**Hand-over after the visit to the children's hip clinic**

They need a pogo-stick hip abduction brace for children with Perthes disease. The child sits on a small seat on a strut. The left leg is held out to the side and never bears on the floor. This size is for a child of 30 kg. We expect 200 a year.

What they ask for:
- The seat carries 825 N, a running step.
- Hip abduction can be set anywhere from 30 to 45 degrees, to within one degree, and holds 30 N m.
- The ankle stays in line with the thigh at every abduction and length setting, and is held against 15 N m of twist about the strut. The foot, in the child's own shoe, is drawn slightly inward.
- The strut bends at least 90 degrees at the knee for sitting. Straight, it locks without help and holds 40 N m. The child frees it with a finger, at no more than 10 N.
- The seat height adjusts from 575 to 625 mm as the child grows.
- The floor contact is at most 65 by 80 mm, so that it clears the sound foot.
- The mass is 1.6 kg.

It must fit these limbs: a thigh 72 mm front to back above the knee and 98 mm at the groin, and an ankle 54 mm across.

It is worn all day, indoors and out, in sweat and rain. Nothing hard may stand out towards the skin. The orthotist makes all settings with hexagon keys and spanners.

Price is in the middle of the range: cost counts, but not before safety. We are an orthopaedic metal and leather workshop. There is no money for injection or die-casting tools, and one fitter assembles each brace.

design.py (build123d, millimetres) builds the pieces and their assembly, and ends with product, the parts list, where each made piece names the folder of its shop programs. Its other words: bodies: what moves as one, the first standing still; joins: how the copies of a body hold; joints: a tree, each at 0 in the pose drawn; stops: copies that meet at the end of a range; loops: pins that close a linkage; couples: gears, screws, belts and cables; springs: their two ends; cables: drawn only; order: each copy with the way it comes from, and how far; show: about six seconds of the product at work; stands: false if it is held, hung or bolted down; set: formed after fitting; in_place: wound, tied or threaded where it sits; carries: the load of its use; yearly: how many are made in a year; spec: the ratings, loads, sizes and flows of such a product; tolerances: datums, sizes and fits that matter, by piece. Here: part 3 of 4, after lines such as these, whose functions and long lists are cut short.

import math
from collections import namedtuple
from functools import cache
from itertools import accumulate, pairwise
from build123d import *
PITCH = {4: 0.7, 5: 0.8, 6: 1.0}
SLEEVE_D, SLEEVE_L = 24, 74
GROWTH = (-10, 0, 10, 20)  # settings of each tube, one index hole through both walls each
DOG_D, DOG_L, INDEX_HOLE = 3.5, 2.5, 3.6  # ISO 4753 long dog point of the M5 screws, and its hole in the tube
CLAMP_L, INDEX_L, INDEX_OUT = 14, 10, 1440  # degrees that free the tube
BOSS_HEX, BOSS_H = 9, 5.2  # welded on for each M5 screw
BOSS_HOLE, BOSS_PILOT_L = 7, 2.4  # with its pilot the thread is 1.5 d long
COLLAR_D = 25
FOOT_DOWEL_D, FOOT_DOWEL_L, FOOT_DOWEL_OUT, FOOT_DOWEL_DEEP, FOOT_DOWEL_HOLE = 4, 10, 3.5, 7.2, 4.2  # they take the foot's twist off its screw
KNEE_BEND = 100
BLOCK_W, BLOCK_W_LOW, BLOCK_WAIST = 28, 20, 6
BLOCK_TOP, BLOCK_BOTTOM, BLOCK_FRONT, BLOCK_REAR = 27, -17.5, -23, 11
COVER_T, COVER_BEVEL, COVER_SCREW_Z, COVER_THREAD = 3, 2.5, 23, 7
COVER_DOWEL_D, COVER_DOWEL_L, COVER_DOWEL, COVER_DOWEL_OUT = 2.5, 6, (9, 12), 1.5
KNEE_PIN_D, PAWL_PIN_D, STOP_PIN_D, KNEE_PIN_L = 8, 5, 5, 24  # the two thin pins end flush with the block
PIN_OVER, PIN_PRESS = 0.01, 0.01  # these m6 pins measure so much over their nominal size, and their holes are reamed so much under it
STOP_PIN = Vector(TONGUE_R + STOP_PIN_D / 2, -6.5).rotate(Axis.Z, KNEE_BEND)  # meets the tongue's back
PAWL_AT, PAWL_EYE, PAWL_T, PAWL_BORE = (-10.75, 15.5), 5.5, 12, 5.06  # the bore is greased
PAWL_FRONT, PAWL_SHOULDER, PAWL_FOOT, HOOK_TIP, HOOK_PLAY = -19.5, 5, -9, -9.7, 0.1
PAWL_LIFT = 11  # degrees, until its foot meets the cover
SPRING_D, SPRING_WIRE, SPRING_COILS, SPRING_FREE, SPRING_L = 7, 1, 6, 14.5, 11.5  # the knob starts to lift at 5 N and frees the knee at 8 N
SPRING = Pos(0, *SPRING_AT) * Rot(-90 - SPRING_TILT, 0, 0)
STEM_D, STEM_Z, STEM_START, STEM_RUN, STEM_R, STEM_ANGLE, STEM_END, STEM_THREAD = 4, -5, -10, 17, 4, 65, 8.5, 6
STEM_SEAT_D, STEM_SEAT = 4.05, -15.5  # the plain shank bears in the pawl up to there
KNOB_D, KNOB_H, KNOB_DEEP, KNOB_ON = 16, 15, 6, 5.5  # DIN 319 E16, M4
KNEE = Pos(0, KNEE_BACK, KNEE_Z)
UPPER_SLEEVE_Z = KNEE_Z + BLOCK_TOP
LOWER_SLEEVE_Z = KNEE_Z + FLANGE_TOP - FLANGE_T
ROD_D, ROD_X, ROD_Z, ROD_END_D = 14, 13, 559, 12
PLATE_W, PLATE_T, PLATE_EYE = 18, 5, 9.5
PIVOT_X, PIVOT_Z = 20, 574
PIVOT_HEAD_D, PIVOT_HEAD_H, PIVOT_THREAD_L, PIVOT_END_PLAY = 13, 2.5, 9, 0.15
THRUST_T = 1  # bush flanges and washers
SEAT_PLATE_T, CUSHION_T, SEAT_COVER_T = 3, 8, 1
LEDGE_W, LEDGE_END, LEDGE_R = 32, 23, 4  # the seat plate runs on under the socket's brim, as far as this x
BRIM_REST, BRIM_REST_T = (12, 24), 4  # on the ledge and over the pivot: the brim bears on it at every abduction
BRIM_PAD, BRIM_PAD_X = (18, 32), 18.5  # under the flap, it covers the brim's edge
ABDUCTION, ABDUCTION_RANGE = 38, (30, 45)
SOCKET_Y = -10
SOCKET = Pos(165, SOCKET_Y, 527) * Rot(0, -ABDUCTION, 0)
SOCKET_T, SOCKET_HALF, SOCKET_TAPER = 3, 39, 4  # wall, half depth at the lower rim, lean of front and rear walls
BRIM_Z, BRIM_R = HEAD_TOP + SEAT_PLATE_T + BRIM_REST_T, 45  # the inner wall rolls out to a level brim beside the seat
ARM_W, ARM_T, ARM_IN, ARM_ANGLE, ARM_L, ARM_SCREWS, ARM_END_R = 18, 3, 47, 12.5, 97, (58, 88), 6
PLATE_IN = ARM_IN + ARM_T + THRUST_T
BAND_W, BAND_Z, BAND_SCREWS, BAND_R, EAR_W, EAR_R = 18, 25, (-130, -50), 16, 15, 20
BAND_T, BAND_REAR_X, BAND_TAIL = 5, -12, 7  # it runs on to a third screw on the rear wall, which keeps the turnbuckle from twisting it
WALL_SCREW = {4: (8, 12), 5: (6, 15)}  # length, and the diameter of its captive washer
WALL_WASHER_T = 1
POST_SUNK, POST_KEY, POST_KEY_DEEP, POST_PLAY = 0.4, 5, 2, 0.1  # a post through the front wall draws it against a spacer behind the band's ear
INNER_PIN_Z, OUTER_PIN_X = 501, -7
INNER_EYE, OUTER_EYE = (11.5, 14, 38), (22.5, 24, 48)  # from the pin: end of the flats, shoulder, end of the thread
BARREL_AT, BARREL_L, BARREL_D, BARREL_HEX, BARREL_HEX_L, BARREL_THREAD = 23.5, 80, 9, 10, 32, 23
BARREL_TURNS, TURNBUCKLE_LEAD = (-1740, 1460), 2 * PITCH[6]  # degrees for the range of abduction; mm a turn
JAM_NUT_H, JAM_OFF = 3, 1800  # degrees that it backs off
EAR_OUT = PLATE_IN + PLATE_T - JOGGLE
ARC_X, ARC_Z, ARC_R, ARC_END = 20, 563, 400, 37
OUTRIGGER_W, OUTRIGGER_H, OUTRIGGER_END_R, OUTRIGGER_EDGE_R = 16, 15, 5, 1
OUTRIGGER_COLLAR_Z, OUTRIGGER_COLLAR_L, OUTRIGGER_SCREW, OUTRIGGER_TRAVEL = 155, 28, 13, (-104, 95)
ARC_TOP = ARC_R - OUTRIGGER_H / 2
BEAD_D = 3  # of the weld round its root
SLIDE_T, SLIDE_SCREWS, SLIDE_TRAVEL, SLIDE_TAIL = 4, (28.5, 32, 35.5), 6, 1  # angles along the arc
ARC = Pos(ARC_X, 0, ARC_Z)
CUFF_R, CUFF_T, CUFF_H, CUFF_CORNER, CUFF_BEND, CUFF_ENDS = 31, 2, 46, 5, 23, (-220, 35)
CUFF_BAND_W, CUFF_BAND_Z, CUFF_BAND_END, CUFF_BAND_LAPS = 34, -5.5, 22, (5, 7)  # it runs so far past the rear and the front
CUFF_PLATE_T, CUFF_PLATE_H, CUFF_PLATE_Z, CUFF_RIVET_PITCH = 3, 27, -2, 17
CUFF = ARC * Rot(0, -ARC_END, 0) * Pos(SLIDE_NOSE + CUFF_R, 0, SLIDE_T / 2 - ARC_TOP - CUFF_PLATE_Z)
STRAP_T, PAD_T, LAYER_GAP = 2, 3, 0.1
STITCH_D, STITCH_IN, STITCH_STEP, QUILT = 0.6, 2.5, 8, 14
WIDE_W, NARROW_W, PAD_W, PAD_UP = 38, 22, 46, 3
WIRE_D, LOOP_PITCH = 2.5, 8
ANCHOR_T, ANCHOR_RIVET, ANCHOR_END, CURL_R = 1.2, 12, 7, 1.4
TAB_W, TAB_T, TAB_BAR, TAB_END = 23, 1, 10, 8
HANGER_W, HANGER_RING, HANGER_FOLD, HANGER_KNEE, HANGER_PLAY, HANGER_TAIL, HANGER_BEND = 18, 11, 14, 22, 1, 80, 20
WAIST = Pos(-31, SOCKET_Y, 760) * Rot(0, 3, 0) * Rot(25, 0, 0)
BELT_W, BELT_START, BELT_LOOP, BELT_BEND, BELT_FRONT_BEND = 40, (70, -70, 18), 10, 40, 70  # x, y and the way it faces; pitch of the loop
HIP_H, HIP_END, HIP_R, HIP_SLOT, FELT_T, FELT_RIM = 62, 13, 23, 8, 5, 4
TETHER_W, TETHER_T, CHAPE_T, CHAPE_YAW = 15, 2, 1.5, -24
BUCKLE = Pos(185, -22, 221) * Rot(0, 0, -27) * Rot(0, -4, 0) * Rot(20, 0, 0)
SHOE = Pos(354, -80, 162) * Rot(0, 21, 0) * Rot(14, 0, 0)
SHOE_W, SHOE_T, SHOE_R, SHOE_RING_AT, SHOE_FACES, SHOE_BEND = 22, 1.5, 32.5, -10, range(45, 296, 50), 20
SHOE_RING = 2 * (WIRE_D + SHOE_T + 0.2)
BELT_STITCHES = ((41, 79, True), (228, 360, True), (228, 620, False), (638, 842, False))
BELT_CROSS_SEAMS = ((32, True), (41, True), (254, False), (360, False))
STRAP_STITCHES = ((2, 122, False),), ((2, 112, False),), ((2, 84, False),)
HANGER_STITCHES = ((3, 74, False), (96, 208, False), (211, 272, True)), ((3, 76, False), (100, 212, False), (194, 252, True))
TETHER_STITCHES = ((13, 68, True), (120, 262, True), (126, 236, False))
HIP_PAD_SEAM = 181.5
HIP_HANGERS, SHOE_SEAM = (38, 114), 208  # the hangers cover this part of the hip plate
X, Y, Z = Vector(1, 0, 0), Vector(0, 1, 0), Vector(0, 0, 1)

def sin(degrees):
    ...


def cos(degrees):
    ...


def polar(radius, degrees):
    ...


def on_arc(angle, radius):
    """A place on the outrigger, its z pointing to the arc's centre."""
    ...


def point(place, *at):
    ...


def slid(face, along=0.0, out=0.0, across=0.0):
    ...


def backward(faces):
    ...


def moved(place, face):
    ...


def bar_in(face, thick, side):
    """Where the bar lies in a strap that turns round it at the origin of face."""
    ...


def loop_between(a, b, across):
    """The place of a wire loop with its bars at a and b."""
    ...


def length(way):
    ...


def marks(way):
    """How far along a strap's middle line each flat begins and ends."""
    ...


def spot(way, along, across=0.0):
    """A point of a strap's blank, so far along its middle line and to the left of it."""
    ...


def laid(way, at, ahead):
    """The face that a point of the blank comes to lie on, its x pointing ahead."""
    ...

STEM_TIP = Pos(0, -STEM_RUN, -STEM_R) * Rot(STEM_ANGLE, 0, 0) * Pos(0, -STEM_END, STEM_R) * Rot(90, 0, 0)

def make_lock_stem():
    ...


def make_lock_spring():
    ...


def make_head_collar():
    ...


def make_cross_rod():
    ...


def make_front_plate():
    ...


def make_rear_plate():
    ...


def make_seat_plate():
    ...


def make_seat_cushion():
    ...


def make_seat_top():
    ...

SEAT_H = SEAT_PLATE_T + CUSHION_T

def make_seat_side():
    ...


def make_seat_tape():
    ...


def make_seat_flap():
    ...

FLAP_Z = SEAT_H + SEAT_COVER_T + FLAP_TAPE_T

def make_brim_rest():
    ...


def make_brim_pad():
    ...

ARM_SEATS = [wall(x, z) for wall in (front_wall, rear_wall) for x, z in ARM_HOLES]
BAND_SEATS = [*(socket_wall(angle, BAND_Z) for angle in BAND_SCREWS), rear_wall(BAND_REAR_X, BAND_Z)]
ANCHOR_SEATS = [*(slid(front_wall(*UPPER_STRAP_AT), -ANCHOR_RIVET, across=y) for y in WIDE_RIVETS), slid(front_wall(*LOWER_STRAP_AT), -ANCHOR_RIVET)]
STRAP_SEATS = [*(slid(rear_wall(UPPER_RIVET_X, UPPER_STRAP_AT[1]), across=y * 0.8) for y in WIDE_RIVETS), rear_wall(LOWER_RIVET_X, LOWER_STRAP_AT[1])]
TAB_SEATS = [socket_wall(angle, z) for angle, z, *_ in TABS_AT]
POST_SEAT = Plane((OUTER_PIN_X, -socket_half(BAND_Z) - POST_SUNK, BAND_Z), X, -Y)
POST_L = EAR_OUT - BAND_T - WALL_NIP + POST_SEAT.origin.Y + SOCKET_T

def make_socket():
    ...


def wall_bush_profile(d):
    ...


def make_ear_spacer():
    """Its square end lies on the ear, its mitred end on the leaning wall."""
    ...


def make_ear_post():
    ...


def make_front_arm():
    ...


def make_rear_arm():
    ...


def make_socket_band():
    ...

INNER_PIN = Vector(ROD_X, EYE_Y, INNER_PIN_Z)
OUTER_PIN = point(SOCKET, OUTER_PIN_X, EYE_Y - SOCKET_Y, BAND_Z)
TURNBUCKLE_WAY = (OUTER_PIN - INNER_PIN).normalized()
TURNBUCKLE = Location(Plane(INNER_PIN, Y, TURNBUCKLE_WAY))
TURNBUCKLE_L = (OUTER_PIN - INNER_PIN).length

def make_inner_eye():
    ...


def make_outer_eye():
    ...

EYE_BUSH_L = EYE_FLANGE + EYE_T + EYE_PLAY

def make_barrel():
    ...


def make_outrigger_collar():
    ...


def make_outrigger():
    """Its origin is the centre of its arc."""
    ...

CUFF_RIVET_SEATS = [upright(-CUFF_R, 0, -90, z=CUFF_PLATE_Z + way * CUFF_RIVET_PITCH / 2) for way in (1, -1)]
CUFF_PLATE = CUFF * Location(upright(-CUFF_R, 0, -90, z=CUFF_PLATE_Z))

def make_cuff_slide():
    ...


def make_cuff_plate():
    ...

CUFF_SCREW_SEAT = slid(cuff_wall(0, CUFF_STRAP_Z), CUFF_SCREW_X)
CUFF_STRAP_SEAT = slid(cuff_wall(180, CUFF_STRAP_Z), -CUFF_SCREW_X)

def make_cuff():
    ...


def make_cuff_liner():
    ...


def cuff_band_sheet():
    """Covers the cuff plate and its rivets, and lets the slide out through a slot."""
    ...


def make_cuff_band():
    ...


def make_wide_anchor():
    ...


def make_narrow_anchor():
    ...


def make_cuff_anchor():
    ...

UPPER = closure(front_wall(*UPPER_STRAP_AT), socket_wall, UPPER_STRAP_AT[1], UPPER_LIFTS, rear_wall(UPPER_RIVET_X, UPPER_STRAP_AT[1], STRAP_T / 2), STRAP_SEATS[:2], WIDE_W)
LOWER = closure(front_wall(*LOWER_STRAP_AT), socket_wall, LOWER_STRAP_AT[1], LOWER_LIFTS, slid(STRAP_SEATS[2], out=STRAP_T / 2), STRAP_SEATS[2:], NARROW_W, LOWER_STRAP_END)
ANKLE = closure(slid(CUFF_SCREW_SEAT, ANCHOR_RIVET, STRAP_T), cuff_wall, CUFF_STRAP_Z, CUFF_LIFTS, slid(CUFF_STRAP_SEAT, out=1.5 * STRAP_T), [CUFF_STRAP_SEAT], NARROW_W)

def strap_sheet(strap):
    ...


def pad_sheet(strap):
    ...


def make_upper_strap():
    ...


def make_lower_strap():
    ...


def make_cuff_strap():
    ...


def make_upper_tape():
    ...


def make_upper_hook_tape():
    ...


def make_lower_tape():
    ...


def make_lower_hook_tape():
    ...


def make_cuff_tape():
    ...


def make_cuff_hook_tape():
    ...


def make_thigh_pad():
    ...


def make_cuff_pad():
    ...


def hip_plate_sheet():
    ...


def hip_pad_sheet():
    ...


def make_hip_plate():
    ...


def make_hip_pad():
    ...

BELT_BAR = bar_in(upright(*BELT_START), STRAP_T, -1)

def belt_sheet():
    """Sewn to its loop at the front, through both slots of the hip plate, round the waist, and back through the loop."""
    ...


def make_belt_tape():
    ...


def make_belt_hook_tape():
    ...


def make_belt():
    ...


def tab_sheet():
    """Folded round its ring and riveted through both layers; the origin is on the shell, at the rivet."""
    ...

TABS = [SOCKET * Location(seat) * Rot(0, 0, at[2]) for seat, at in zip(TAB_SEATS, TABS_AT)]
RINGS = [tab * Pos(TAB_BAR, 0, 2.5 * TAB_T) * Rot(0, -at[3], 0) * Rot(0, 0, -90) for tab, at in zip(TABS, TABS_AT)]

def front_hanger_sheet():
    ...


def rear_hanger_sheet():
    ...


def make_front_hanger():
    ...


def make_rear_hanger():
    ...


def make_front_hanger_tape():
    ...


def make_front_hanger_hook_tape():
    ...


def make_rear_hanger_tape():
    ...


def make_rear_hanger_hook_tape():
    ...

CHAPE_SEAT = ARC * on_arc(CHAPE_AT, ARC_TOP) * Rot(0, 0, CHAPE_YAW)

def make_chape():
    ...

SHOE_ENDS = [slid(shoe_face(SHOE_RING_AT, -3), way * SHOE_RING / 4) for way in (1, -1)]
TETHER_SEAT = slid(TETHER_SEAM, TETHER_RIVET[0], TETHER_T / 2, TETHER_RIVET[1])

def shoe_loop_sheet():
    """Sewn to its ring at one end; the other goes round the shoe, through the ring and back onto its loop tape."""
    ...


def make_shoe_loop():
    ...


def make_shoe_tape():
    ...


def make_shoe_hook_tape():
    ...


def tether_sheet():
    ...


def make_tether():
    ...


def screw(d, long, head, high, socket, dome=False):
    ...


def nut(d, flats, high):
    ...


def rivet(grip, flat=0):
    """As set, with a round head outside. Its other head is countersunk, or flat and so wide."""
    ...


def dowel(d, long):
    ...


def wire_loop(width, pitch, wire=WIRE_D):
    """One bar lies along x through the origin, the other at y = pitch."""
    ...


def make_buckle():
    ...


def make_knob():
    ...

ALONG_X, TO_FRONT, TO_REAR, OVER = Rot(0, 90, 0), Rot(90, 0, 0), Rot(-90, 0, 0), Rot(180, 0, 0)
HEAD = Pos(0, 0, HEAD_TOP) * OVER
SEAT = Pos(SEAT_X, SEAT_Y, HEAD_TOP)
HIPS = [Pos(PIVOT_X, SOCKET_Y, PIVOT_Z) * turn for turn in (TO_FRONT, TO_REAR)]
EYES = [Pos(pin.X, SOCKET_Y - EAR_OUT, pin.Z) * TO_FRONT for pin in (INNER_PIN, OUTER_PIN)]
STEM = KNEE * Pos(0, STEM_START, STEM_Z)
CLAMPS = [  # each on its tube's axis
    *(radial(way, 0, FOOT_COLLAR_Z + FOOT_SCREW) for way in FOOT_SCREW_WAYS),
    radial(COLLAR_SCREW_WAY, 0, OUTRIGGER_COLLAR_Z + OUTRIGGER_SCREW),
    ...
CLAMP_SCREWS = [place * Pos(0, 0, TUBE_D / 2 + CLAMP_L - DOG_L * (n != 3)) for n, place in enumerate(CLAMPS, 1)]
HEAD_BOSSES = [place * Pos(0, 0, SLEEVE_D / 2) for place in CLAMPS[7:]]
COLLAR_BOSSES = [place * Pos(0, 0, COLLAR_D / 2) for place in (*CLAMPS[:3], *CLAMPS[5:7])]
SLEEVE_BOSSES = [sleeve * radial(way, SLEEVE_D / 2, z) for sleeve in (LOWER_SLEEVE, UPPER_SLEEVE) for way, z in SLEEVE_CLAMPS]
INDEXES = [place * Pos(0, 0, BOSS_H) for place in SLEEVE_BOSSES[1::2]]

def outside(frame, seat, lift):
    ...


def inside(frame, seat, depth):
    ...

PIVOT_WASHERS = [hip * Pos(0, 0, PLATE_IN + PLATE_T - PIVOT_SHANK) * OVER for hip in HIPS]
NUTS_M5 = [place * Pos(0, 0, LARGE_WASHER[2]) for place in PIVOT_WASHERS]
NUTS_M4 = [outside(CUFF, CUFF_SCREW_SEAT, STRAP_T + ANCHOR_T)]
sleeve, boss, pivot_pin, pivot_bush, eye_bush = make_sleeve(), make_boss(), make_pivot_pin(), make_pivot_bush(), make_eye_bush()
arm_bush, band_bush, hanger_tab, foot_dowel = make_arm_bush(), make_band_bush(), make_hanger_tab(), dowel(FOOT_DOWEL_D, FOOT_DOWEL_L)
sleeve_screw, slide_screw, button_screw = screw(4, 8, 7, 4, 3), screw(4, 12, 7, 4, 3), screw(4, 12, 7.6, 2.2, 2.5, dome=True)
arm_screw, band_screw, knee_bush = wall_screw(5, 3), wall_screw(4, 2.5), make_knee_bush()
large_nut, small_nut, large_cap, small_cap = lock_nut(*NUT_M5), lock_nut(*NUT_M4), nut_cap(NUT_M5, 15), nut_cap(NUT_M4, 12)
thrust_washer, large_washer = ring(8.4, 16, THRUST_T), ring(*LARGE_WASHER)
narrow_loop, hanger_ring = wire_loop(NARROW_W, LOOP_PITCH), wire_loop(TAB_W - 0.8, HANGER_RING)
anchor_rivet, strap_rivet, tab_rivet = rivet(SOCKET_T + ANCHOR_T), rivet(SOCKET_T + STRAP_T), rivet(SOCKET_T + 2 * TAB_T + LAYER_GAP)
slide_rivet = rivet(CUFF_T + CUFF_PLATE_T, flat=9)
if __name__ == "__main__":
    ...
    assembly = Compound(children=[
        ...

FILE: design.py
        KNEE * Pos(-BLOCK_W / 2, STOP_PIN.X, STOP_PIN.Y) * ALONG_X * dowel(STOP_PIN_D + PIN_OVER, BLOCK_W),  # Stop pin-1
        KNEE * Pos(COVER_DOWEL[0], BLOCK_FRONT - COVER_DOWEL_OUT, COVER_DOWEL[1]) * TO_REAR * dowel(COVER_DOWEL_D, COVER_DOWEL_L),  # Cover dowel-1
        KNEE * Pos(0, BLOCK_FRONT - COVER_T, COVER_SCREW_Z) * TO_FRONT * screw(4, 8, 7.6, 2.2, 2.5, dome=True),  # Cover screw, thread lock-1
        KNEE * SPRING * make_lock_spring(),  # Lock spring-1
        STEM * make_lock_stem(),  # Lock stem-1
        STEM * STEM_TIP * Pos(0, 0, -KNOB_ON) * make_knob(),  # Release knob-1
        HEAD * make_head_collar(),  # Head collar-1
        *[place * boss for place in HEAD_BOSSES],  # Head boss
        Pos(ROD_X, SOCKET_Y, ROD_Z) * TO_FRONT * make_cross_rod(),  # Cross rod-1
        Pos(ROD_X, SOCKET_Y - PLATE_IN, ROD_Z) * make_front_plate(),  # Front plate-1
        Location(Plane((ROD_X, SOCKET_Y + PLATE_IN + PLATE_T, ROD_Z), -Z, -Y)) * make_rear_plate(),  # Rear plate-1
        SEAT * make_seat_plate(),  # Seat plate-1
        SEAT * Pos(0, 0, SEAT_PLATE_T) * make_seat_cushion(),  # Seat cushion-1
        SEAT * Pos(0, 0, SEAT_H / 2) * make_seat_side(),  # Seat side-1
        SEAT * Pos(0, 0, SEAT_H) * make_seat_top(),  # Seat top-1
        SEAT * Pos(0, 0, SEAT_H + SEAT_COVER_T) * make_seat_tape(),  # Seat tape-1
        SEAT * Pos(0, 0, FLAP_Z) * make_seat_flap(),  # Seat flap-1
        Pos(LEDGE_END - BRIM_REST[0] / 2, SOCKET_Y, BRIM_Z - BRIM_REST_T) * make_brim_rest(),  # Brim rest-1
        Pos(BRIM_PAD_X, SOCKET_Y, BRIM_Z + SOCKET_T) * make_brim_pad(),  # Brim pad-1
        *[hip * Pos(0, 0, PLATE_IN + PLATE_T) * pivot_pin for hip in HIPS],  # Pivot pin
        *[hip * Pos(0, 0, ARM_IN + ARM_T) * pivot_bush for hip in HIPS],  # Pivot bush
        *[hip * Pos(0, 0, ARM_IN - THRUST_T - PIVOT_END_PLAY) * thrust_washer for hip in HIPS],  # Thrust washer
        *[place * large_washer for place in PIVOT_WASHERS],  # Pivot washer
        *[place * large_nut for place in NUTS_M5],  # Lock nut M5
        *[place * large_cap for place in NUTS_M5],  # Nut cap M5
        *[place * small_nut for place in NUTS_M4],  # Lock nut M4
        *[place * small_cap for place in NUTS_M4],  # Nut cap M4
        SOCKET * make_socket(),  # Thigh socket-1
        SOCKET * make_front_arm(),  # Front arm-1
        SOCKET * make_rear_arm(),  # Rear arm-1
        SOCKET * make_socket_band(),  # Socket band-1
        *[inside(SOCKET, seat, SOCKET_T) * arm_bush for seat in ARM_SEATS],  # Arm bush
        *[inside(SOCKET, seat, SOCKET_T) * band_bush for seat in BAND_SEATS],  # Band bush
        *[outside(SOCKET, seat, ARM_T) * arm_screw for seat in ARM_SEATS],  # Arm screw
        *[outside(SOCKET, seat, BAND_T) * band_screw for seat in BAND_SEATS],  # Band screw
        inside(SOCKET, POST_SEAT, SOCKET_T) * make_ear_post(),  # Ear post-1
        SOCKET * Pos(OUTER_PIN_X, BAND_T - EAR_OUT, BAND_Z) * TO_REAR * make_ear_spacer(),  # Ear spacer-1
        TURNBUCKLE * make_inner_eye(),  # Inner eye-1
        TURNBUCKLE * Pos(0, 0, TURNBUCKLE_L) * OVER * make_outer_eye(),  # Outer eye-1
        TURNBUCKLE * Pos(0, 0, BARREL_AT + BARREL_L / 2) * Rot(0, 0, 30) * make_barrel(),  # Turnbuckle barrel-1
        TURNBUCKLE * Pos(0, 0, BARREL_AT - JAM_NUT_H) * Rot(0, 0, 30) * nut(6, 10, JAM_NUT_H),  # Jam nut-1
        TURNBUCKLE * Pos(0, 0, BARREL_AT + BARREL_L) * Rot(0, 0, 30) * nut(6, 10, JAM_NUT_H),  # Left-hand jam nut-1
        *[place * eye_bush for place in EYES],  # Eye bush
        EYES[0] * Pos(0, 0, EYE_BUSH_L) * button_screw,  # Eye screw, thread lock-1
        EYES[1] * Pos(0, 0, EYE_BUSH_L) * screw(4, 16, 7.6, 2.2, 2.5, dome=True),  # Ear screw-1
        SOCKET * UPPER.anchor * make_wide_anchor(),  # Wide anchor-1
        SOCKET * LOWER.anchor * make_narrow_anchor(),  # Narrow anchor-1
        CUFF * ANKLE.anchor * make_cuff_anchor(),  # Cuff anchor-1
        SOCKET * UPPER.loop * wire_loop(WIDE_W, LOOP_PITCH),  # Wide loop-1
        *[place * narrow_loop for place in (SOCKET * LOWER.loop, CUFF * ANKLE.loop)],  # Narrow loop
        *[outside(SOCKET, seat, ANCHOR_T) * anchor_rivet for seat in ANCHOR_SEATS],  # Anchor rivet
        *[outside(SOCKET, seat, STRAP_T) * strap_rivet for seat in STRAP_SEATS],  # Strap rivet
        SOCKET * make_upper_strap(),  # Upper strap-1
        SOCKET * make_upper_tape(),  # Upper tape-1
        SOCKET * make_upper_hook_tape(),  # Upper hook tape-1
        SOCKET * make_lower_strap(),  # Lower strap-1
        SOCKET * make_lower_tape(),  # Lower tape-1
        SOCKET * make_lower_hook_tape(),  # Lower hook tape-1
        SOCKET * make_thigh_pad(),  # Thigh pad-1
        *[place * hanger_tab for place in TABS],  # Hanger tab
        *[place * Pos(0, 0, 2 * TAB_T + LAYER_GAP) * tab_rivet for place in TABS],  # Tab rivet
        *[place * hanger_ring for place in RINGS],  # Hanger ring
        Pos(0, 0, 0) * make_front_hanger(),  # Front hanger-1
        Pos(0, 0, 0) * make_front_hanger_tape(),  # Front hanger tape-1
        Pos(0, 0, 0) * make_front_hanger_hook_tape(),  # Front hanger hook tape-1
        Pos(0, 0, 0) * make_rear_hanger(),  # Rear hanger-1
        Pos(0, 0, 0) * make_rear_hanger_tape(),  # Rear hanger tape-1
        Pos(0, 0, 0) * make_rear_hanger_hook_tape(),  # Rear hanger hook tape-1
        WAIST * make_belt(),  # Waist belt-1
        WAIST * make_belt_tape(),  # Belt tape-1
        WAIST * make_belt_hook_tape(),  # Belt hook tape-1
        WAIST * make_hip_plate(),  # Hip plate-1
        WAIST * make_hip_pad(),  # Hip pad-1
        WAIST * loop_between(BELT_BAR, BELT_BAR - X, Z) * wire_loop(BELT_W, BELT_LOOP),  # Belt loop-1
        Pos(0, 0, OUTRIGGER_COLLAR_Z) * make_outrigger_collar(),  # Outrigger collar-1
        ARC * make_outrigger(),  # Outrigger-1
        ARC * make_cuff_slide(),  # Cuff slide-1

        *[ARC * on_arc(angle, ARC_TOP - SLIDE_T - 0.02) * slide_screw for angle in SLIDE_SCREWS],  # Slide screw
        CUFF_PLATE * make_cuff_plate(),  # Cuff plate-1
        CUFF * make_cuff(),  # Ankle cuff-1
        CUFF * make_cuff_liner(),  # Cuff liner-1
        CUFF * make_cuff_band(),  # Cuff band-1
        CUFF * make_cuff_strap(),  # Cuff strap-1
        CUFF * make_cuff_tape(),  # Cuff tape-1
        CUFF * make_cuff_hook_tape(),  # Cuff hook tape-1
        CUFF * make_cuff_pad(),  # Cuff pad-1
        *[outside(CUFF, seat, CUFF_PLATE_T) * slide_rivet for seat in CUFF_RIVET_SEATS],  # Slide rivet
        outside(CUFF, CUFF_STRAP_SEAT, 2 * STRAP_T) * rivet(CUFF_T + 2 * STRAP_T, flat=9),  # Cuff rivet-1
        inside(CUFF, CUFF_SCREW_SEAT, CUFF_T) * screw(4, 12, 8, 0.9, 2),  # Cuff screw-1
        Pos(0, 0, 0) * make_chape(),  # Chape-1
        CHAPE_SEAT * Pos(0, 0, CHAPE_T + 0.1) * button_screw,  # Chape screw, thread lock-1
        BUCKLE * make_buckle(),  # Buckle-1
        Pos(0, 0, 0) * make_tether(),  # Tether-1
        outside(SHOE, TETHER_SEAT, 0) * rivet(TETHER_T + SHOE_T, flat=7),  # Tether rivet-1
        SHOE * make_shoe_loop(),  # Shoe loop-1
        SHOE * make_shoe_tape(),  # Shoe tape-1
        SHOE * make_shoe_hook_tape(),  # Shoe hook tape-1
        SHOE * loop_between(bar_in(SHOE_ENDS[0], SHOE_T, 1), bar_in(*backward(SHOE_ENDS[1:]), SHOE_T, -1), Z) * wire_loop(SHOE_W, SHOE_RING),  # Shoe ring-1
    ])


# ==== The product
STAINLESS, ALUMINIUM = "stainless steel 304", "aluminium 6061-T6"
RED_LEATHER, RED_PLASTIC, SATIN = "#a31f28 leather", "#bd2322 plastic", "satin stainless steel"
BRIGHT, LIGHT_GREY, GREY = (f"{colour} anodised aluminium" for colour in ("#d4d3cb", "#b4b4ae", "#8f918e"))


def made(material, finish, *names, like=None):
    return {name: {"folder": (like or name).lower().replace(" ", "_"), "material": material, "finish": finish, "threads": THREADS.get(name, [])} for name in names}


def bought(name, material, finish, grams, *threads):
    return {"bought": name, "material": material, "finish": finish, "grams": grams, "threads": list(threads)}


def thread(male, d, first, last, place=Pos()):
    return {"male": male, "d": d, "pitch": PITCH[d], "from": xyz(point(place, 0, 0, first)), "to": xyz(point(place, 0, 0, last))}


def copies(name, *numbers):
    return [f"{name}-{number}" for number in numbers]


def ones(*names):
    return [f"{name}-1" for name in names]


def xyz(vector):
    return [round(value, 4) for value in vector]


def way_of(place, sense=1):
    return xyz(Plane(place).z_dir * sense)


def joint(name, kind, on, moves, at, axis, span=None, **more):
    return {"name": name, "type": kind, "on": on, "moves": moves, "at": xyz(at), "axis": xyz(axis), **({"range": list(span)} if span else {}), **more}


def put(copy, way, travel):
    return {"put": [copy], "from": xyz(way), "travel": travel}


def put_by(copy, *moves):
    return {"put": [copy], "path": [xyz(move) for move in moves]}


def threaded(*names):
    return [{"put": [name if name.startswith("@") else f"{name}-1"], "in_place": "threaded"} for name in names]


def clamp(number):
    return put(f"Clamp screw, thread lock-{number}", way_of(CLAMPS[number - 1]), CLAMP_L)


def screwed(name, on, place):
    """A screw whose point has to leave its hole before the setting can be changed."""
    return joint(name, "screw", on, name, place.position, way_of(place), (0, INDEX_OUT), pitch=PITCH[5])


def welded(group, first, name, places, numbers):
    return {"group": group, "steps": [{"put": [first]}, *(put(f"{name}-{n}", way_of(places[n - 1]), 5) for n in numbers)]}


def capped(size, places, numbers):
    """Lock nuts, each with its cap."""
    return [put(f"{name} {size}-{n}", way_of(places[n - 1]), 7) for n in numbers for name in ("Lock nut", "Nut cap")]


def sewn(strap, *steps):
    return {"group": strap.lower(), "steps": [{"put": ones(strap)}, *threaded(*TAPES[strap]), *steps]}


def from_seats(name, frame, seats, sense=1):
    return [put(f"{name}-{number}", normal(frame, seat) * sense, 15) for number, seat in enumerate(seats, 1)]


def from_inside(name, seats):
    """Down into the socket, and out through its wall."""
    return [put_by(f"{name}-{number}", normal(SOCKET, seat) * -16, Plane(SOCKET).z_dir * 120) for number, seat in enumerate(seats, 1)]


def normal(frame, seat):
    return Plane(frame * Location(seat)).z_dir


def seam(body, place, sheet, line, top=True):
    """A row of white thread along a line of the blank, on its top or underneath."""
    way, steps = sheet.route, math.ceil(line.length / STITCH_STEP)
    lift = way.thick + STITCH_D / 3 if top else -STITCH_D / 3
    faces = [moved(place, slid(laid(way, line @ (i / steps), line % (i / steps)), out=lift)) for i in range(steps + 1)]
    return {"d": STITCH_D, "finish": "white fabric", "through": [[body, xyz(face.origin), xyz(face.x_dir)] for face in faces]}


def stitching(body, place, sheet, width, first, last, top=True):
    """A row along each edge of a strap."""
    stops = [first, *((a + b) / 2 for a, b in pairwise(marks(sheet.route)) if first < a and b < last), last]
    return [seam(body, place, sheet, Polyline(*[spot(sheet.route, at, side * (width / 2 - STITCH_IN)) for at in stops]), top) for side in (-1, 1)]


def cross_seam(body, place, sheet, along, span, top=True):
    return seam(body, place, sheet, Line(*[spot(sheet.route, along, across) for across in span]), top)


def hem(body, place, sheet, inset, *hidden, top=True):
    """Rows that follow the outline, but for where other pieces lie over it."""
    outline = sheet.blank.face().outer_wire().offset_2d(-inset)
    return [seam(body, place, sheet, line, top) for line in Wire.combine((outline.cut(*hidden) if hidden else outline).edges())]


def zone(first, last, width):
    """A part of a blank, so far along it."""
    return Pos((first + last) / 2, 0) * Face.make_rect(last - first, width)


def quilting(body, place, strap):
    """The grid of seams on a pad, on both sides of its strap."""
    sheet, (low, high), rim = pad_sheet(strap), (side * (strap.width / 2 + 1) - PAD_UP for side in (-1, 1)), PAD_W / 2 - STITCH_IN
    long = marks(sheet.route)[-1]
    covered = Face(Wire.make_polygon([spot(sheet.route, *at) for at in ((-1, low), (long + 1, low), (long + 1, high), (-1, high))]))
    rows = round(long / QUILT)
    return [*hem(body, place, sheet, STITCH_IN, covered), *(cross_seam(body, place, sheet, long * i / rows, span) for i in range(1, rows) for span in ((-rim, low), (high, rim)))]


def seams():
    belt, plate, band = belt_sheet(), hip_plate_sheet(), cuff_band_sheet()
    across, slot = (STITCH_IN - BELT_W / 2, BELT_W / 2 - STITCH_IN), HIP_END + HIP_SLOT / 2 + STITCH_IN / 2
    runs = (("socket", WAIST, belt, BELT_W, BELT_STITCHES), ("socket", Pos(), front_hanger_sheet(), HANGER_W, HANGER_STITCHES[0]), ("socket", Pos(), rear_hanger_sheet(), HANGER_W, HANGER_STITCHES[1]),
            ("socket", SOCKET, strap_sheet(UPPER), WIDE_W, STRAP_STITCHES[0]), ("socket", SOCKET, strap_sheet(LOWER), NARROW_W, STRAP_STITCHES[1]),
            ("cuff", CUFF, strap_sheet(ANKLE), NARROW_W, STRAP_STITCHES[2]), ("outrigger", Pos(), tether_sheet(), TETHER_W, TETHER_STITCHES))
    return [
        *(row for *strap, stitches in runs for run in stitches for row in stitching(*strap, *run)),
        *(cross_seam("socket", WAIST, belt, along, across, top) for along, top in BELT_CROSS_SEAMS),
        *hem("socket", WAIST, plate, STITCH_IN, zone(0, length(plate.route), BELT_W + 2), zone(*HIP_HANGERS, HIP_H)), cross_seam("socket", WAIST, plate, slot, (-BELT_W / 2, BELT_W / 2)),
        *hem("socket", WAIST, hip_pad_sheet(), FELT_T, top=False), cross_seam("socket", WAIST, hip_pad_sheet(), HIP_PAD_SEAM, (1 - HIP_H / 2, HIP_H / 2 - 1), top=False),
        *(row for place in TABS for row in hem("socket", place, tab_sheet(), STITCH_IN, zone(0, marks(tab_sheet().route)[-2], TAB_W), top=False)),
        *quilting("socket", SOCKET, LOWER), *quilting("cuff", CUFF, ANKLE),
        seam("cuff", CUFF, band, Line(*[(x, (CUFF_BAND_W - STITCH_IN) / 2) for x in (CUFF_BAND_END, length(band.route) - STITCH_IN)])),
        cross_seam("outrigger", SHOE, shoe_loop_sheet(), SHOE_SEAM, (-SHOE_W / 2, SHOE_W / 2), top=False),
    ]


def root_bead():
    """The TIG fillet up one side of the outrigger's root, over its top and down the other."""
    off, top = BEAD_D / 4, ARC_Z - ARC_TOP
    radius, foot = COLLAR_D / 2 + off, top - OUTRIGGER_H + BEAD_D / 2
    side = math.degrees(math.asin((OUTRIGGER_W / 2 + off) / radius))
    stops = [(-side, foot, Z), (-side, top - BEAD_D, Z), *((turn, top + off, polar(1, turn + 90)) for turn in (-side / 2, side / 2)), (side, top - BEAD_D, -Z), (side, foot, -Z)]
    return {"d": BEAD_D, "finish": LIGHT_GREY, "through": [["outrigger", xyz(polar(radius, turn) + Z * z), xyz(way)] for turn, z, way in stops]}


ARM_DIRECTION = Vector(cos(ARM_ANGLE), 0, sin(ARM_ANGLE))
CUFF_OUT = Plane(CUFF).x_dir
OUTRIGGER_SCREWS_OUT = {"outrigger index": INDEX_OUT, "second outrigger index": INDEX_OUT}
JAM_NUTS_OFF = {"inner jam nut": JAM_OFF, "outer jam nut": JAM_OFF}
CLAMP_OUT = 360 * DOG_L / PITCH[5]  # degrees, until the end of its point bears on the tube's outside
LOWER_SCREWS_OUT, UPPER_SCREWS_OUT = ({f"{end} index": INDEX_OUT, f"{end} clamp": CLAMP_OUT} for end in ("lower", "upper"))
TAPED = {"Upper strap": "Upper", "Lower strap": "Lower", "Cuff strap": "Cuff", "Waist belt": "Belt", "Front hanger": "Front hanger", "Rear hanger": "Rear hanger", "Shoe loop": "Shoe"}
TAPES = {strap: (f"{name} tape", f"{name} hook tape") for strap, name in TAPED.items()}  # the loop tape and the hook tape of each strap
THREADS = {
    **{name: [thread(False, 5, BOSS_H, -BOSS_PILOT_L)] for name in ("Collar boss", "Sleeve boss", "Head boss")},
    "Pawl": [thread(False, STEM_D, -STEM_SEAT, -HOOK_TIP, Pos(0, 0, STEM_Z) * TO_FRONT)],
    "Lock stem": [thread(True, STEM_D, 0, STEM_THREAD, TO_FRONT), thread(True, STEM_D, 0, -STEM_THREAD, STEM_TIP)],
    "Ear post": [thread(False, 4, -POST_L, -POST_KEY_DEEP)],
    **{name: [thread(False, d, wall_bush_profile(d)[0][1], 0)] for name, d in (("Arm bush", 5), ("Band bush", 4))},
    "Inner eye": [thread(True, 6, INNER_EYE[1] + 2, INNER_EYE[2])],
    "Outer eye": [thread(True, 6, OUTER_EYE[1] + 2, OUTER_EYE[2])],
    "Turnbuckle barrel": [thread(False, 6, way * BARREL_L / 2, way * (BARREL_L / 2 - BARREL_THREAD)) for way in (-1, 1)],
}

product = {
    "name": "Pogo-stick hip abduction brace (Perthes orthosis)",
    "yearly": 200,
    "pieces": {
        **made("rubber NR", "black rubber", "Sole", "Brim rest"),
        **made(ALUMINIUM, "aluminium", "Foot plate", "Upper tube", "Turnbuckle barrel", "Ear spacer"),
        **made(ALUMINIUM, BRIGHT, "Knee cover", "Knee block"),
        **made(ALUMINIUM, LIGHT_GREY, "Foot collar", "Outrigger collar", "Outrigger", "Collar boss", "Socket band"),
        **made(ALUMINIUM, GREY, "Sleeve"),
        **made(ALUMINIUM, GREY, "Sleeve boss", like="Collar boss"),
        **made(STAINLESS, "#8d8577 stainless steel", "Lower tube"),
        **made(STAINLESS, SATIN, "Head collar", "Head boss", "Cross rod", "Front plate", "Rear plate", "Seat plate", "Front arm", "Rear arm", "Cuff slide", "Cuff plate"),
        **made("stainless steel 420", SATIN, "Lock stem"),
        **made("brass C360", "nickel", "Eye bush"),
        **made(STAINLESS, "polished stainless steel", "Wide anchor", "Narrow anchor", "Cuff anchor", "Lock spring"),
        **made("stainless steel 303", "stainless steel", "Pivot pin", "Inner eye", "Outer eye", "Arm bush", "Band bush", "Ear post"),
        **made("stainless steel 420", "stainless steel", "Knee tongue", "Pawl"),
        **made("phosphor bronze", "bronze", "Knee bush"),
        **made("foam", "black foam", "Seat cushion", "Brim pad"),
        **made("felt", "#7d161c felt", "Cuff liner"),
        **made("PP", RED_PLASTIC, "Thigh socket", "Ankle cuff"),
        **made("leather", RED_LEATHER, "Seat side", "Seat top", "Seat flap", "Upper strap", "Lower strap", "Cuff strap", "Thigh pad", "Cuff pad", "Cuff band",
               "Waist belt", "Hip plate", "Hanger tab", "Front hanger", "Rear hanger", "Chape", "Tether"),
        **made("fabric", "#8a1a22 fabric", *(name for strap, pair in TAPES.items() if strap != "Shoe loop" for name in pair)),
        **made("fabric", "black fabric", "Shoe loop", *TAPES["Shoe loop"], "Seat tape"),
        **made("felt", "#e4dfd2 felt", "Hip pad"),
        "Foot screw, thread lock": {"bought": "ISO7380 M6x20", "finish": "stainless steel"},
        "Sleeve screw, thread lock": {"bought": "ISO4762 M4x8", "finish": "stainless steel"},
        # Index and clamp screws are tightened to 1.2 N m: their points carry the load, not friction. Their thread lock is a nylon patch, which bears being set again
        **{name: bought(f"{head} screw M5 x {long} with dog point {DOG_D} x {DOG_L} and nylon patch, A2", "stainless steel", "stainless steel", grams, thread(True, 5, 0, DOG_L - long))
           for name, head, long, grams in (("Index screw, thread lock", "button head socket", INDEX_L, 2.0), ("Clamp screw, thread lock", "socket cap", CLAMP_L, 3.3))},
        "Eye screw, thread lock": {"bought": "ISO7380 M4x12", "finish": "stainless steel"},
        "Ear screw": bought("button head socket screw M4 x 16 with nylon patch, ISO 7380, A2", "stainless steel", "stainless steel", 1.9, thread(True, 4, 0, -16)),
        # Arm and band screws are tightened to 0.8 N m, which the plastic under their bushes bears
        **{name: bought(f"button head socket screw M{d} x {WALL_SCREW[d][0]} with captive washer {WALL_SCREW[d][1]} x {WALL_WASHER_T} and nylon patch, A2, black", "stainless steel", "blackened steel",
                        grams, thread(True, d, 0, WALL_WASHER_T - WALL_SCREW[d][0])) for name, d, grams in (("Arm screw", 5, 2.9), ("Band screw", 4, 1.9))},
        "Cuff screw": bought("slim head socket screw M4 x 12, head 8 x 0.9, A2", "stainless steel", "stainless steel", 1.3, thread(True, 4, 0, -12)),
        "Lock nut M5": {"bought": "ISO7040 M5", "finish": "stainless steel"},
        "Lock nut M4": {"bought": "ISO10511 M4", "finish": "stainless steel"},
        "Cover screw, thread lock": {"bought": "ISO7380 M4x8", "finish": "stainless steel"},
        "Slide screw": {"bought": "ISO4762 M4x12", "finish": "stainless steel"},
        "Chape screw, thread lock": {"bought": "ISO7380 M4x12", "finish": "stainless steel"},
        "Jam nut": {"bought": "ISO4035 M6", "finish": "stainless steel"},
        "Left-hand jam nut": bought("thin nut M6 left-hand, DIN 439, A2", "stainless steel", "stainless steel", 1.4, thread(False, 6, 0, JAM_NUT_H)),
        "Pivot washer": bought("large washer M5, 5.3 x 15 x 1, ISO 7093, A2", "stainless steel", "stainless steel", 1.2),
        "Cover dowel": {"bought": f"ISO2338 {COVER_DOWEL_D}x{COVER_DOWEL_L}", "finish": "stainless steel"},
        "Foot dowel": {"bought": f"ISO2338 {FOOT_DOWEL_D}x{FOOT_DOWEL_L}", "finish": "stainless steel"},
        **{name: bought(f"hardened dowel pin {d} m6 x {long}, stainless steel C1, ISO 8734", "hardened martensitic stainless steel, 50 HRC", "ground stainless steel", grams)
           for name, d, long, grams in (("Knee pin", KNEE_PIN_D, KNEE_PIN_L, 9.3), ("Pawl pin", PAWL_PIN_D, BLOCK_W, 4.2), ("Stop pin", STOP_PIN_D, BLOCK_W, 4.2))},
        "Pivot bush": bought("flanged plain bush 8 x 10 x 4, flange 15, plastic", "filled pa6 with solid lubricant", "dark grey plastic", 0.3),
        "Thrust washer": bought("thrust washer 8.4 x 16 x 1, acetal", "acetal (POM)", "white plastic", 0.2),
        "Release knob": bought("ball knob with brass insert DIN 319 E16, M4, black", "phenolic plastic", "polished black plastic", 2.8, thread(False, 4, 0, KNOB_DEEP)),
        "Nut cap M5": bought("push-on nut cap for 8 mm hexagon, black polyethylene", "polyethylene", "black plastic", 0.7),
        "Nut cap M4": bought("push-on nut cap for 7 mm hexagon, black polyethylene", "polyethylene", "black plastic", 0.4),
        **{name: bought(f"{head} rivet 4 x {long}, aluminium", "aluminium", "aluminium", 0.4) | {"set": True} for name, head, long in (
            ("Anchor rivet", "countersunk", 8), ("Strap rivet", "countersunk", 8), ("Tab rivet", "countersunk", 8),
            ("Cuff rivet", "large flat head", 10), ("Slide rivet", "large flat head", 8), ("Tether rivet", "flat head", 6))},
        **{name: bought(f"welded wire strap loop {width} mm, nickel-plated", "steel", "nickel", grams)
           for name, width, grams in (("Wide loop", WIDE_W, 3.6), ("Narrow loop", NARROW_W, 2.4), ("Hanger ring", TAB_W, 2.7), ("Belt loop", BELT_W, 4))},
        "Shoe ring": bought(f"welded wire strap loop {SHOE_W} mm, black-coated", "steel", "black paint", 2.6),
        "Buckle": bought("centre bar buckle 15 mm, nickel-plated", "steel", "nickel", 6.5),
    },
    "bodies": {
        "foot": [*ones("Sole", "Foot plate", "Foot collar", "Foot screw, thread lock", "Lower tube"), *(copy for name in ("Clamp screw, thread lock", "Collar boss", "Foot dowel") for copy in copies(name, 1, 2))],
        "outrigger": [
            *ones("Outrigger collar", "Outrigger", "Chape", "Chape screw, thread lock", "Buckle", "Tether", "Tether rivet", "Shoe loop", *TAPES["Shoe loop"], "Shoe ring"),
            "Clamp screw, thread lock-3", *copies("Collar boss", 3, 4, 5), *copies("Slide screw", 1, 2, 3)],
        "outrigger index": ["Clamp screw, thread lock-6"],
        "second outrigger index": ["Clamp screw, thread lock-7"],
        "cuff": [*ones("Cuff slide", "Cuff plate", "Ankle cuff", "Cuff liner", "Cuff band", "Cuff strap", *TAPES["Cuff strap"], "Cuff pad", "Cuff rivet", "Cuff screw", "Cuff anchor"),
                 *copies("Slide rivet", 1, 2), "Narrow loop-2", *ones("Lock nut M4", "Nut cap M4")],
        "shank": [*ones("Sleeve", "Knee tongue", "Knee pin"), *copies("Sleeve screw, thread lock", 1, 2, 3, 4), *copies("Sleeve boss", 1, 2)],
        "lower index": ["Index screw, thread lock-1"],
        "lower clamp": ["Clamp screw, thread lock-4"],
        "knee": [*ones("Knee block", "Knee cover", "Pawl pin", "Stop pin", "Cover dowel", "Cover screw, thread lock", "Lock spring"), "Sleeve-2",
                 *copies("Sleeve screw, thread lock", 5, 6, 7, 8), *copies("Knee bush", 1, 2), *copies("Sleeve boss", 3, 4)],
        "pawl": ones("Pawl", "Lock stem", "Release knob"),
        "upper index": ["Index screw, thread lock-2"],
        "upper clamp": ["Clamp screw, thread lock-5"],
        "head": [*ones("Upper tube", "Head collar", "Cross rod", "Front plate", "Rear plate", "Seat plate", "Seat cushion", "Seat side", "Seat top", "Seat tape",
                       "Seat flap", "Brim rest", "Brim pad", "Eye screw, thread lock", "Eye bush"), *copies("Clamp screw, thread lock", 8, 9),
                 *(copy for name in ("Head boss", "Pivot pin", "Thrust washer", "Pivot washer", "Lock nut M5", "Nut cap M5") for copy in copies(name, 1, 2))],
        "socket": [
            *ones("Thigh socket", "Front arm", "Rear arm", "Socket band", "Wide anchor", "Narrow anchor", "Wide loop", "Narrow loop", "Thigh pad", "Belt loop", "Hip plate", "Hip pad", "Ear post", "Ear spacer", "Ear screw"),
            *(copy for strap in ("Upper strap", "Lower strap", "Front hanger", "Rear hanger", "Waist belt") for copy in ones(strap, *TAPES[strap])),
            *(copy for name in ("Pivot bush", "Hanger tab", "Tab rivet", "Hanger ring") for copy in copies(name, 1, 2)),
            *(copy for name in ("Band bush", "Band screw", "Anchor rivet", "Strap rivet") for copy in copies(name, 1, 2, 3)),
            *copies("Arm bush", 1, 2, 3, 4), *copies("Arm screw", 1, 2, 3, 4), "Eye bush-2"],
        "inner eye": ["Inner eye-1"],
        "barrel": ["Turnbuckle barrel-1"],
        "outer eye": ["Outer eye-1"],
        "inner jam nut": ["Jam nut-1"],
        "outer jam nut": ["Left-hand jam nut-1"],
    },
    "joins": [
        ["Sole-1", "Foot plate-1", "overmould"],
        *(ones(a, b) + ["weld"] for a, b in (  # TIG
            ("Outrigger", "Outrigger collar"), ("Cross rod", "Head collar"), ("Front plate", "Cross rod"), ("Rear plate", "Cross rod"), ("Seat plate", "Head collar"),
            ("Cuff plate", "Cuff slide"))),
        # After welding, the aluminium sleeves, collars and outrigger are solution-treated at 530 C, quenched, and aged to T6 again
        # (8 h at 175 C); only then are their bores reamed, their bosses tapped and they are anodised
        *([f"Collar boss-{n}", collar_copy, "weld"] for n, collar_copy in enumerate([*copies("Foot collar", 1, 1), *copies("Outrigger collar", 1, 1, 1)], 1)),  # TIG
        *([copy, "Head collar-1", "weld"] for copy in copies("Head boss", 1, 2)),  # TIG
        *([f"Sleeve boss-{n}", sleeve_copy, "weld"] for n, sleeve_copy in enumerate(copies("Sleeve", 1, 1, 2, 2), 1)),  # TIG
        *([f"Nut cap {size}-{n}", f"Lock nut {size}-{n}", "press"] for size, count in (("M5", 2), ("M4", 1)) for n in range(1, count + 1)),
        *(ones(a, b) + ["glue"] for a, b in (("Lock stem", "Pawl"), ("Release knob", "Lock stem"))),  # screwed in with high-strength thread lock, so that the bent stem stays pointing down
        *(ones(a, b) + ["press"] for a, b in (
            ("Knee pin", "Knee tongue"), ("Sleeve", "Knee tongue"), ("Pawl pin", "Knee block"), ("Stop pin", "Knee block"), ("Cover dowel", "Knee block"),
            ("Pivot pin", "Front plate"), ("Pivot bush", "Front arm"))),
        *([copy, "Knee block-1", "press"] for copy in (*copies("Knee bush", 1, 2), "Sleeve-2")),
        *([copy, "Thigh socket-1", "press"] for copy in (*copies("Arm bush", 1, 2, 3, 4), *copies("Band bush", 1, 2, 3))),
        ["Pivot pin-2", "Rear plate-1", "press"], ["Pivot bush-2", "Rear arm-1", "press"], *([copy, "Foot collar-1", "press"] for copy in copies("Foot dowel", 1, 2)),
        *(ones(a, b) + ["glue"] for a, b in (("Seat cushion", "Seat plate"), ("Seat side", "Seat plate"), ("Seat top", "Seat cushion"), ("Brim rest", "Seat plate"), ("Brim pad", "Seat flap"))),
        *(ones(name, strap) + ["sew"] for strap, pair in TAPES.items() for name in pair),
        *(ones(a, b) + ["sew"] for a, b in (
            ("Seat top", "Seat side"), ("Seat tape", "Seat top"), ("Seat flap", "Seat tape"), ("Thigh pad", "Lower strap"), ("Cuff pad", "Cuff strap"), ("Cuff liner", "Ankle cuff"),
            ("Waist belt", "Hip plate"), ("Hip pad", "Waist belt"), ("Front hanger", "Hip plate"), ("Rear hanger", "Hip plate"), ("Tether", "Shoe loop"))),
        *([rivet_copy, held, "stake"] for rivet_copy, piece in (("Anchor rivet-3", "Narrow anchor-1"), ("Tab rivet-1", "Hanger tab-1"), ("Tab rivet-2", "Hanger tab-2"))
          for held in (piece, "Thigh socket-1")),  # the one rivet of each is set tight
        ["Belt loop-1", "Waist belt-1", "linked"], ["Shoe ring-1", "Shoe loop-1", "linked"],  # each ring is sewn into the folded end of its strap
    ],
    "joints": [
        # The tubes slide freely once their screws are out, but are only worn at the four settings of GROWTH, where the points of both screws carry the weight
        joint("lower length", "slide", "foot", "shank", (0, 0, LOWER_SLEEVE_Z - SLEEVE_L), Z, (GROWTH[0], GROWTH[-1]), holds_by=["Clamp screw, thread lock-4", "Lower tube-1"], after=LOWER_SCREWS_OUT),
        screwed("lower index", "shank", INDEXES[0]), screwed("lower clamp", "shank", CLAMP_SCREWS[3]),
        joint("knee", "hinge", "shank", "knee", KNEE.position, -X, (0, KNEE_BEND), holds_by="hand", after={"knee lock": PAWL_LIFT}),
        joint("knee lock", "hinge", "knee", "pawl", point(KNEE, 0, *PAWL_AT), -X, (0, PAWL_LIFT)),
        joint("upper length", "slide", "knee", "head", (0, 0, UPPER_SLEEVE_Z + SLEEVE_L), Z, (GROWTH[0], GROWTH[-1]), holds_by=["Clamp screw, thread lock-5", "Upper tube-1"], after=UPPER_SCREWS_OUT),
        screwed("upper index", "knee", INDEXES[1]), screwed("upper clamp", "knee", CLAMP_SCREWS[4]),
        joint("abduction", "hinge", "head", "socket", (PIVOT_X, SOCKET_Y, PIVOT_Z), -Y, [angle - ABDUCTION for angle in ABDUCTION_RANGE], holds_by=ones("Jam nut", "Turnbuckle barrel"), after=JAM_NUTS_OFF),
        joint("turnbuckle swing", "hinge", "head", "inner eye", INNER_PIN, -Y),
        joint("turnbuckle", "screw", "inner eye", "barrel", point(TURNBUCKLE, 0, 0, BARREL_AT), TURNBUCKLE_WAY, BARREL_TURNS, pitch=PITCH[6], after=JAM_NUTS_OFF),
        joint("turnbuckle length", "slide", "inner eye", "outer eye", point(TURNBUCKLE, 0, 0, BARREL_AT + BARREL_L), TURNBUCKLE_WAY, [turn * TURNBUCKLE_LEAD / 360 for turn in BARREL_TURNS]),
        joint("inner jam nut", "screw", "inner eye", "inner jam nut", point(TURNBUCKLE, 0, 0, BARREL_AT), -TURNBUCKLE_WAY, (0, JAM_OFF), pitch=PITCH[6]),
        joint("outer jam nut", "screw", "outer eye", "outer jam nut", point(TURNBUCKLE, 0, 0, BARREL_AT + BARREL_L), -TURNBUCKLE_WAY, (0, JAM_OFF), pitch=-PITCH[6]),
        joint("outrigger", "turn-slide", "foot", "outrigger", (0, 0, OUTRIGGER_COLLAR_Z), Z, OUTRIGGER_TRAVEL, holds_by=["Clamp screw, thread lock-3", "Lower tube-1"], after=OUTRIGGER_SCREWS_OUT),
        screwed("outrigger index", "outrigger", CLAMP_SCREWS[5]), screwed("second outrigger index", "outrigger", CLAMP_SCREWS[6]),
        joint("cuff slide", "hinge", "outrigger", "cuff", ARC.position, -Y, (0, SLIDE_TRAVEL), holds_by=["Slide screw-1", "Cuff slide-1"]),
    ],
    "loops": [{"between": ["outer eye", "socket"], "at": xyz(OUTER_PIN), "axis": [0, 1, 0]}],
    "couples": [{"follows": "turnbuckle length", "drive": "turnbuckle", "ratio": TURNBUCKLE_LEAD / 360, "between": ones("Outer eye", "Turnbuckle barrel"), "left": True}],
    "stops": [
        {"joint": "knee", "at": 0, "between": ones("Knee tongue", "Knee block")},
        {"joint": "knee", "at": KNEE_BEND, "between": ones("Knee tongue", "Stop pin")},
        {"joint": "knee lock", "at": 0, "between": ones("Pawl", "Knee tongue")},
        {"joint": "knee lock", "at": PAWL_LIFT, "between": ones("Pawl", "Knee cover")},
        {"joint": "cuff slide", "at": 0, "between": ["Cuff slide-1", "Slide screw-3"]},
        {"joint": "cuff slide", "at": SLIDE_TRAVEL, "between": ["Cuff slide-1", "Slide screw-1"]},
    ],
    "springs": [{"copy": "Lock spring-1", "from": ["knee", xyz((KNEE * SPRING).position)], "to": ["pawl", xyz(point(KNEE * SPRING, 0, 0, SPRING_L))]}],
    "cables": [*seams(), root_bead()],
    "order": [
        {"group": "head", "steps": [
            {"put": ["Head collar-1"]}, *from_seats("Head boss", Pos(), HEAD_BOSSES), put("Cross rod-1", X, 15), put("Front plate-1", -Y, 10), put("Rear plate-1", Y, 10), put("Seat plate-1", Z, 10),
            put("Seat cushion-1", Z, 10), put("Seat side-1", Z, 15), put("Seat top-1", Z, 5), put("Seat tape-1", Z, 5), put("Brim rest-1", Z, 12)]},
        {"group": "outrigger", "steps": [
            {"put": ["Outrigger collar-1"]}, *(put(f"Collar boss-{n}", way_of(COLLAR_BOSSES[n - 1]), 5) for n in (3, 4, 5)), put("Outrigger-1", X, 10)]},
        welded("foot collar", "Foot collar-1", "Collar boss", COLLAR_BOSSES, (1, 2)),
        welded("lower sleeve", "Sleeve-1", "Sleeve boss", SLEEVE_BOSSES, (1, 2)), welded("upper sleeve", "Sleeve-2", "Sleeve boss", SLEEVE_BOSSES, (3, 4)),
        sewn("Upper strap"), sewn("Lower strap", put("Thigh pad-1", way_of(SOCKET), 50)), sewn("Cuff strap", put("Cuff pad-1", way_of(CUFF), 50)),
        sewn("Waist belt"), sewn("Front hanger"), sewn("Rear hanger"), sewn("Shoe loop"),
        {"group": "cuff", "steps": [
            {"group": "slide", "steps": [{"put": ["Cuff plate-1"]}, put("Cuff slide-1", -CUFF_OUT, 10)]},
            {"put": ["Ankle cuff-1"]}, put("@slide", -CUFF_OUT, 10), *from_seats("Slide rivet", CUFF, CUFF_RIVET_SEATS, -1), *threaded("Cuff band"),
            {"group": "cuff anchor", "steps": [{"put": ["Cuff anchor-1"]}, put("Narrow loop-2", -normal(CUFF, ANKLE.anchor), 10)]}, put("@cuff anchor", -Y, 10),
            put_by("Cuff screw-1", Y * 12, Plane(CUFF).z_dir * 40), *capped("M4", NUTS_M4, [1]), *threaded("@cuff strap"), put("Cuff rivet-1", -Y, 12),
            put("Cuff liner-1", way_of(CUFF), 50)]},
        {"group": "socket", "steps": [
            {"put": ["Thigh socket-1"]}, put("Socket band-1", -Plane(SOCKET).z_dir, 40), *from_seats("Band bush", SOCKET, BAND_SEATS, -1), *from_seats("Band screw", SOCKET, BAND_SEATS),
            {"group": "front arm", "steps": [{"put": ["Front arm-1"]}, put("Pivot bush-1", -Y, 6)]}, put("@front arm", -Y, 10),
            {"group": "rear arm", "steps": [{"put": ["Rear arm-1"]}, put("Pivot bush-2", Y, 6)]}, put("@rear arm", Y, 10),
            *from_inside("Arm bush", ARM_SEATS), *from_seats("Arm screw", SOCKET, ARM_SEATS),
            {"group": "upper anchor", "steps": [{"put": ["Wide anchor-1"]}, put("Wide loop-1", -normal(SOCKET, UPPER.anchor), 8)]}, put("@upper anchor", -Y, 10),
            {"group": "lower anchor", "steps": [{"put": ["Narrow anchor-1"]}, put("Narrow loop-1", -normal(SOCKET, LOWER.anchor), 8)]}, put("@lower anchor", -Y, 10),
            *from_seats("Anchor rivet", SOCKET, ANCHOR_SEATS, -1), *threaded("@upper strap", "@lower strap"), *from_seats("Strap rivet", SOCKET, STRAP_SEATS, -1),
            *(step for n, seat in enumerate(TAB_SEATS, 1) for step in (
                {"group": f"tab {n}", "steps": [{"put": [f"Hanger ring-{n}"]}, {"put": [f"Hanger tab-{n}"], "in_place": "threaded"}]}, put(f"@tab {n}", normal(SOCKET, seat), 10))),
            *from_seats("Tab rivet", SOCKET, TAB_SEATS, -1)]},
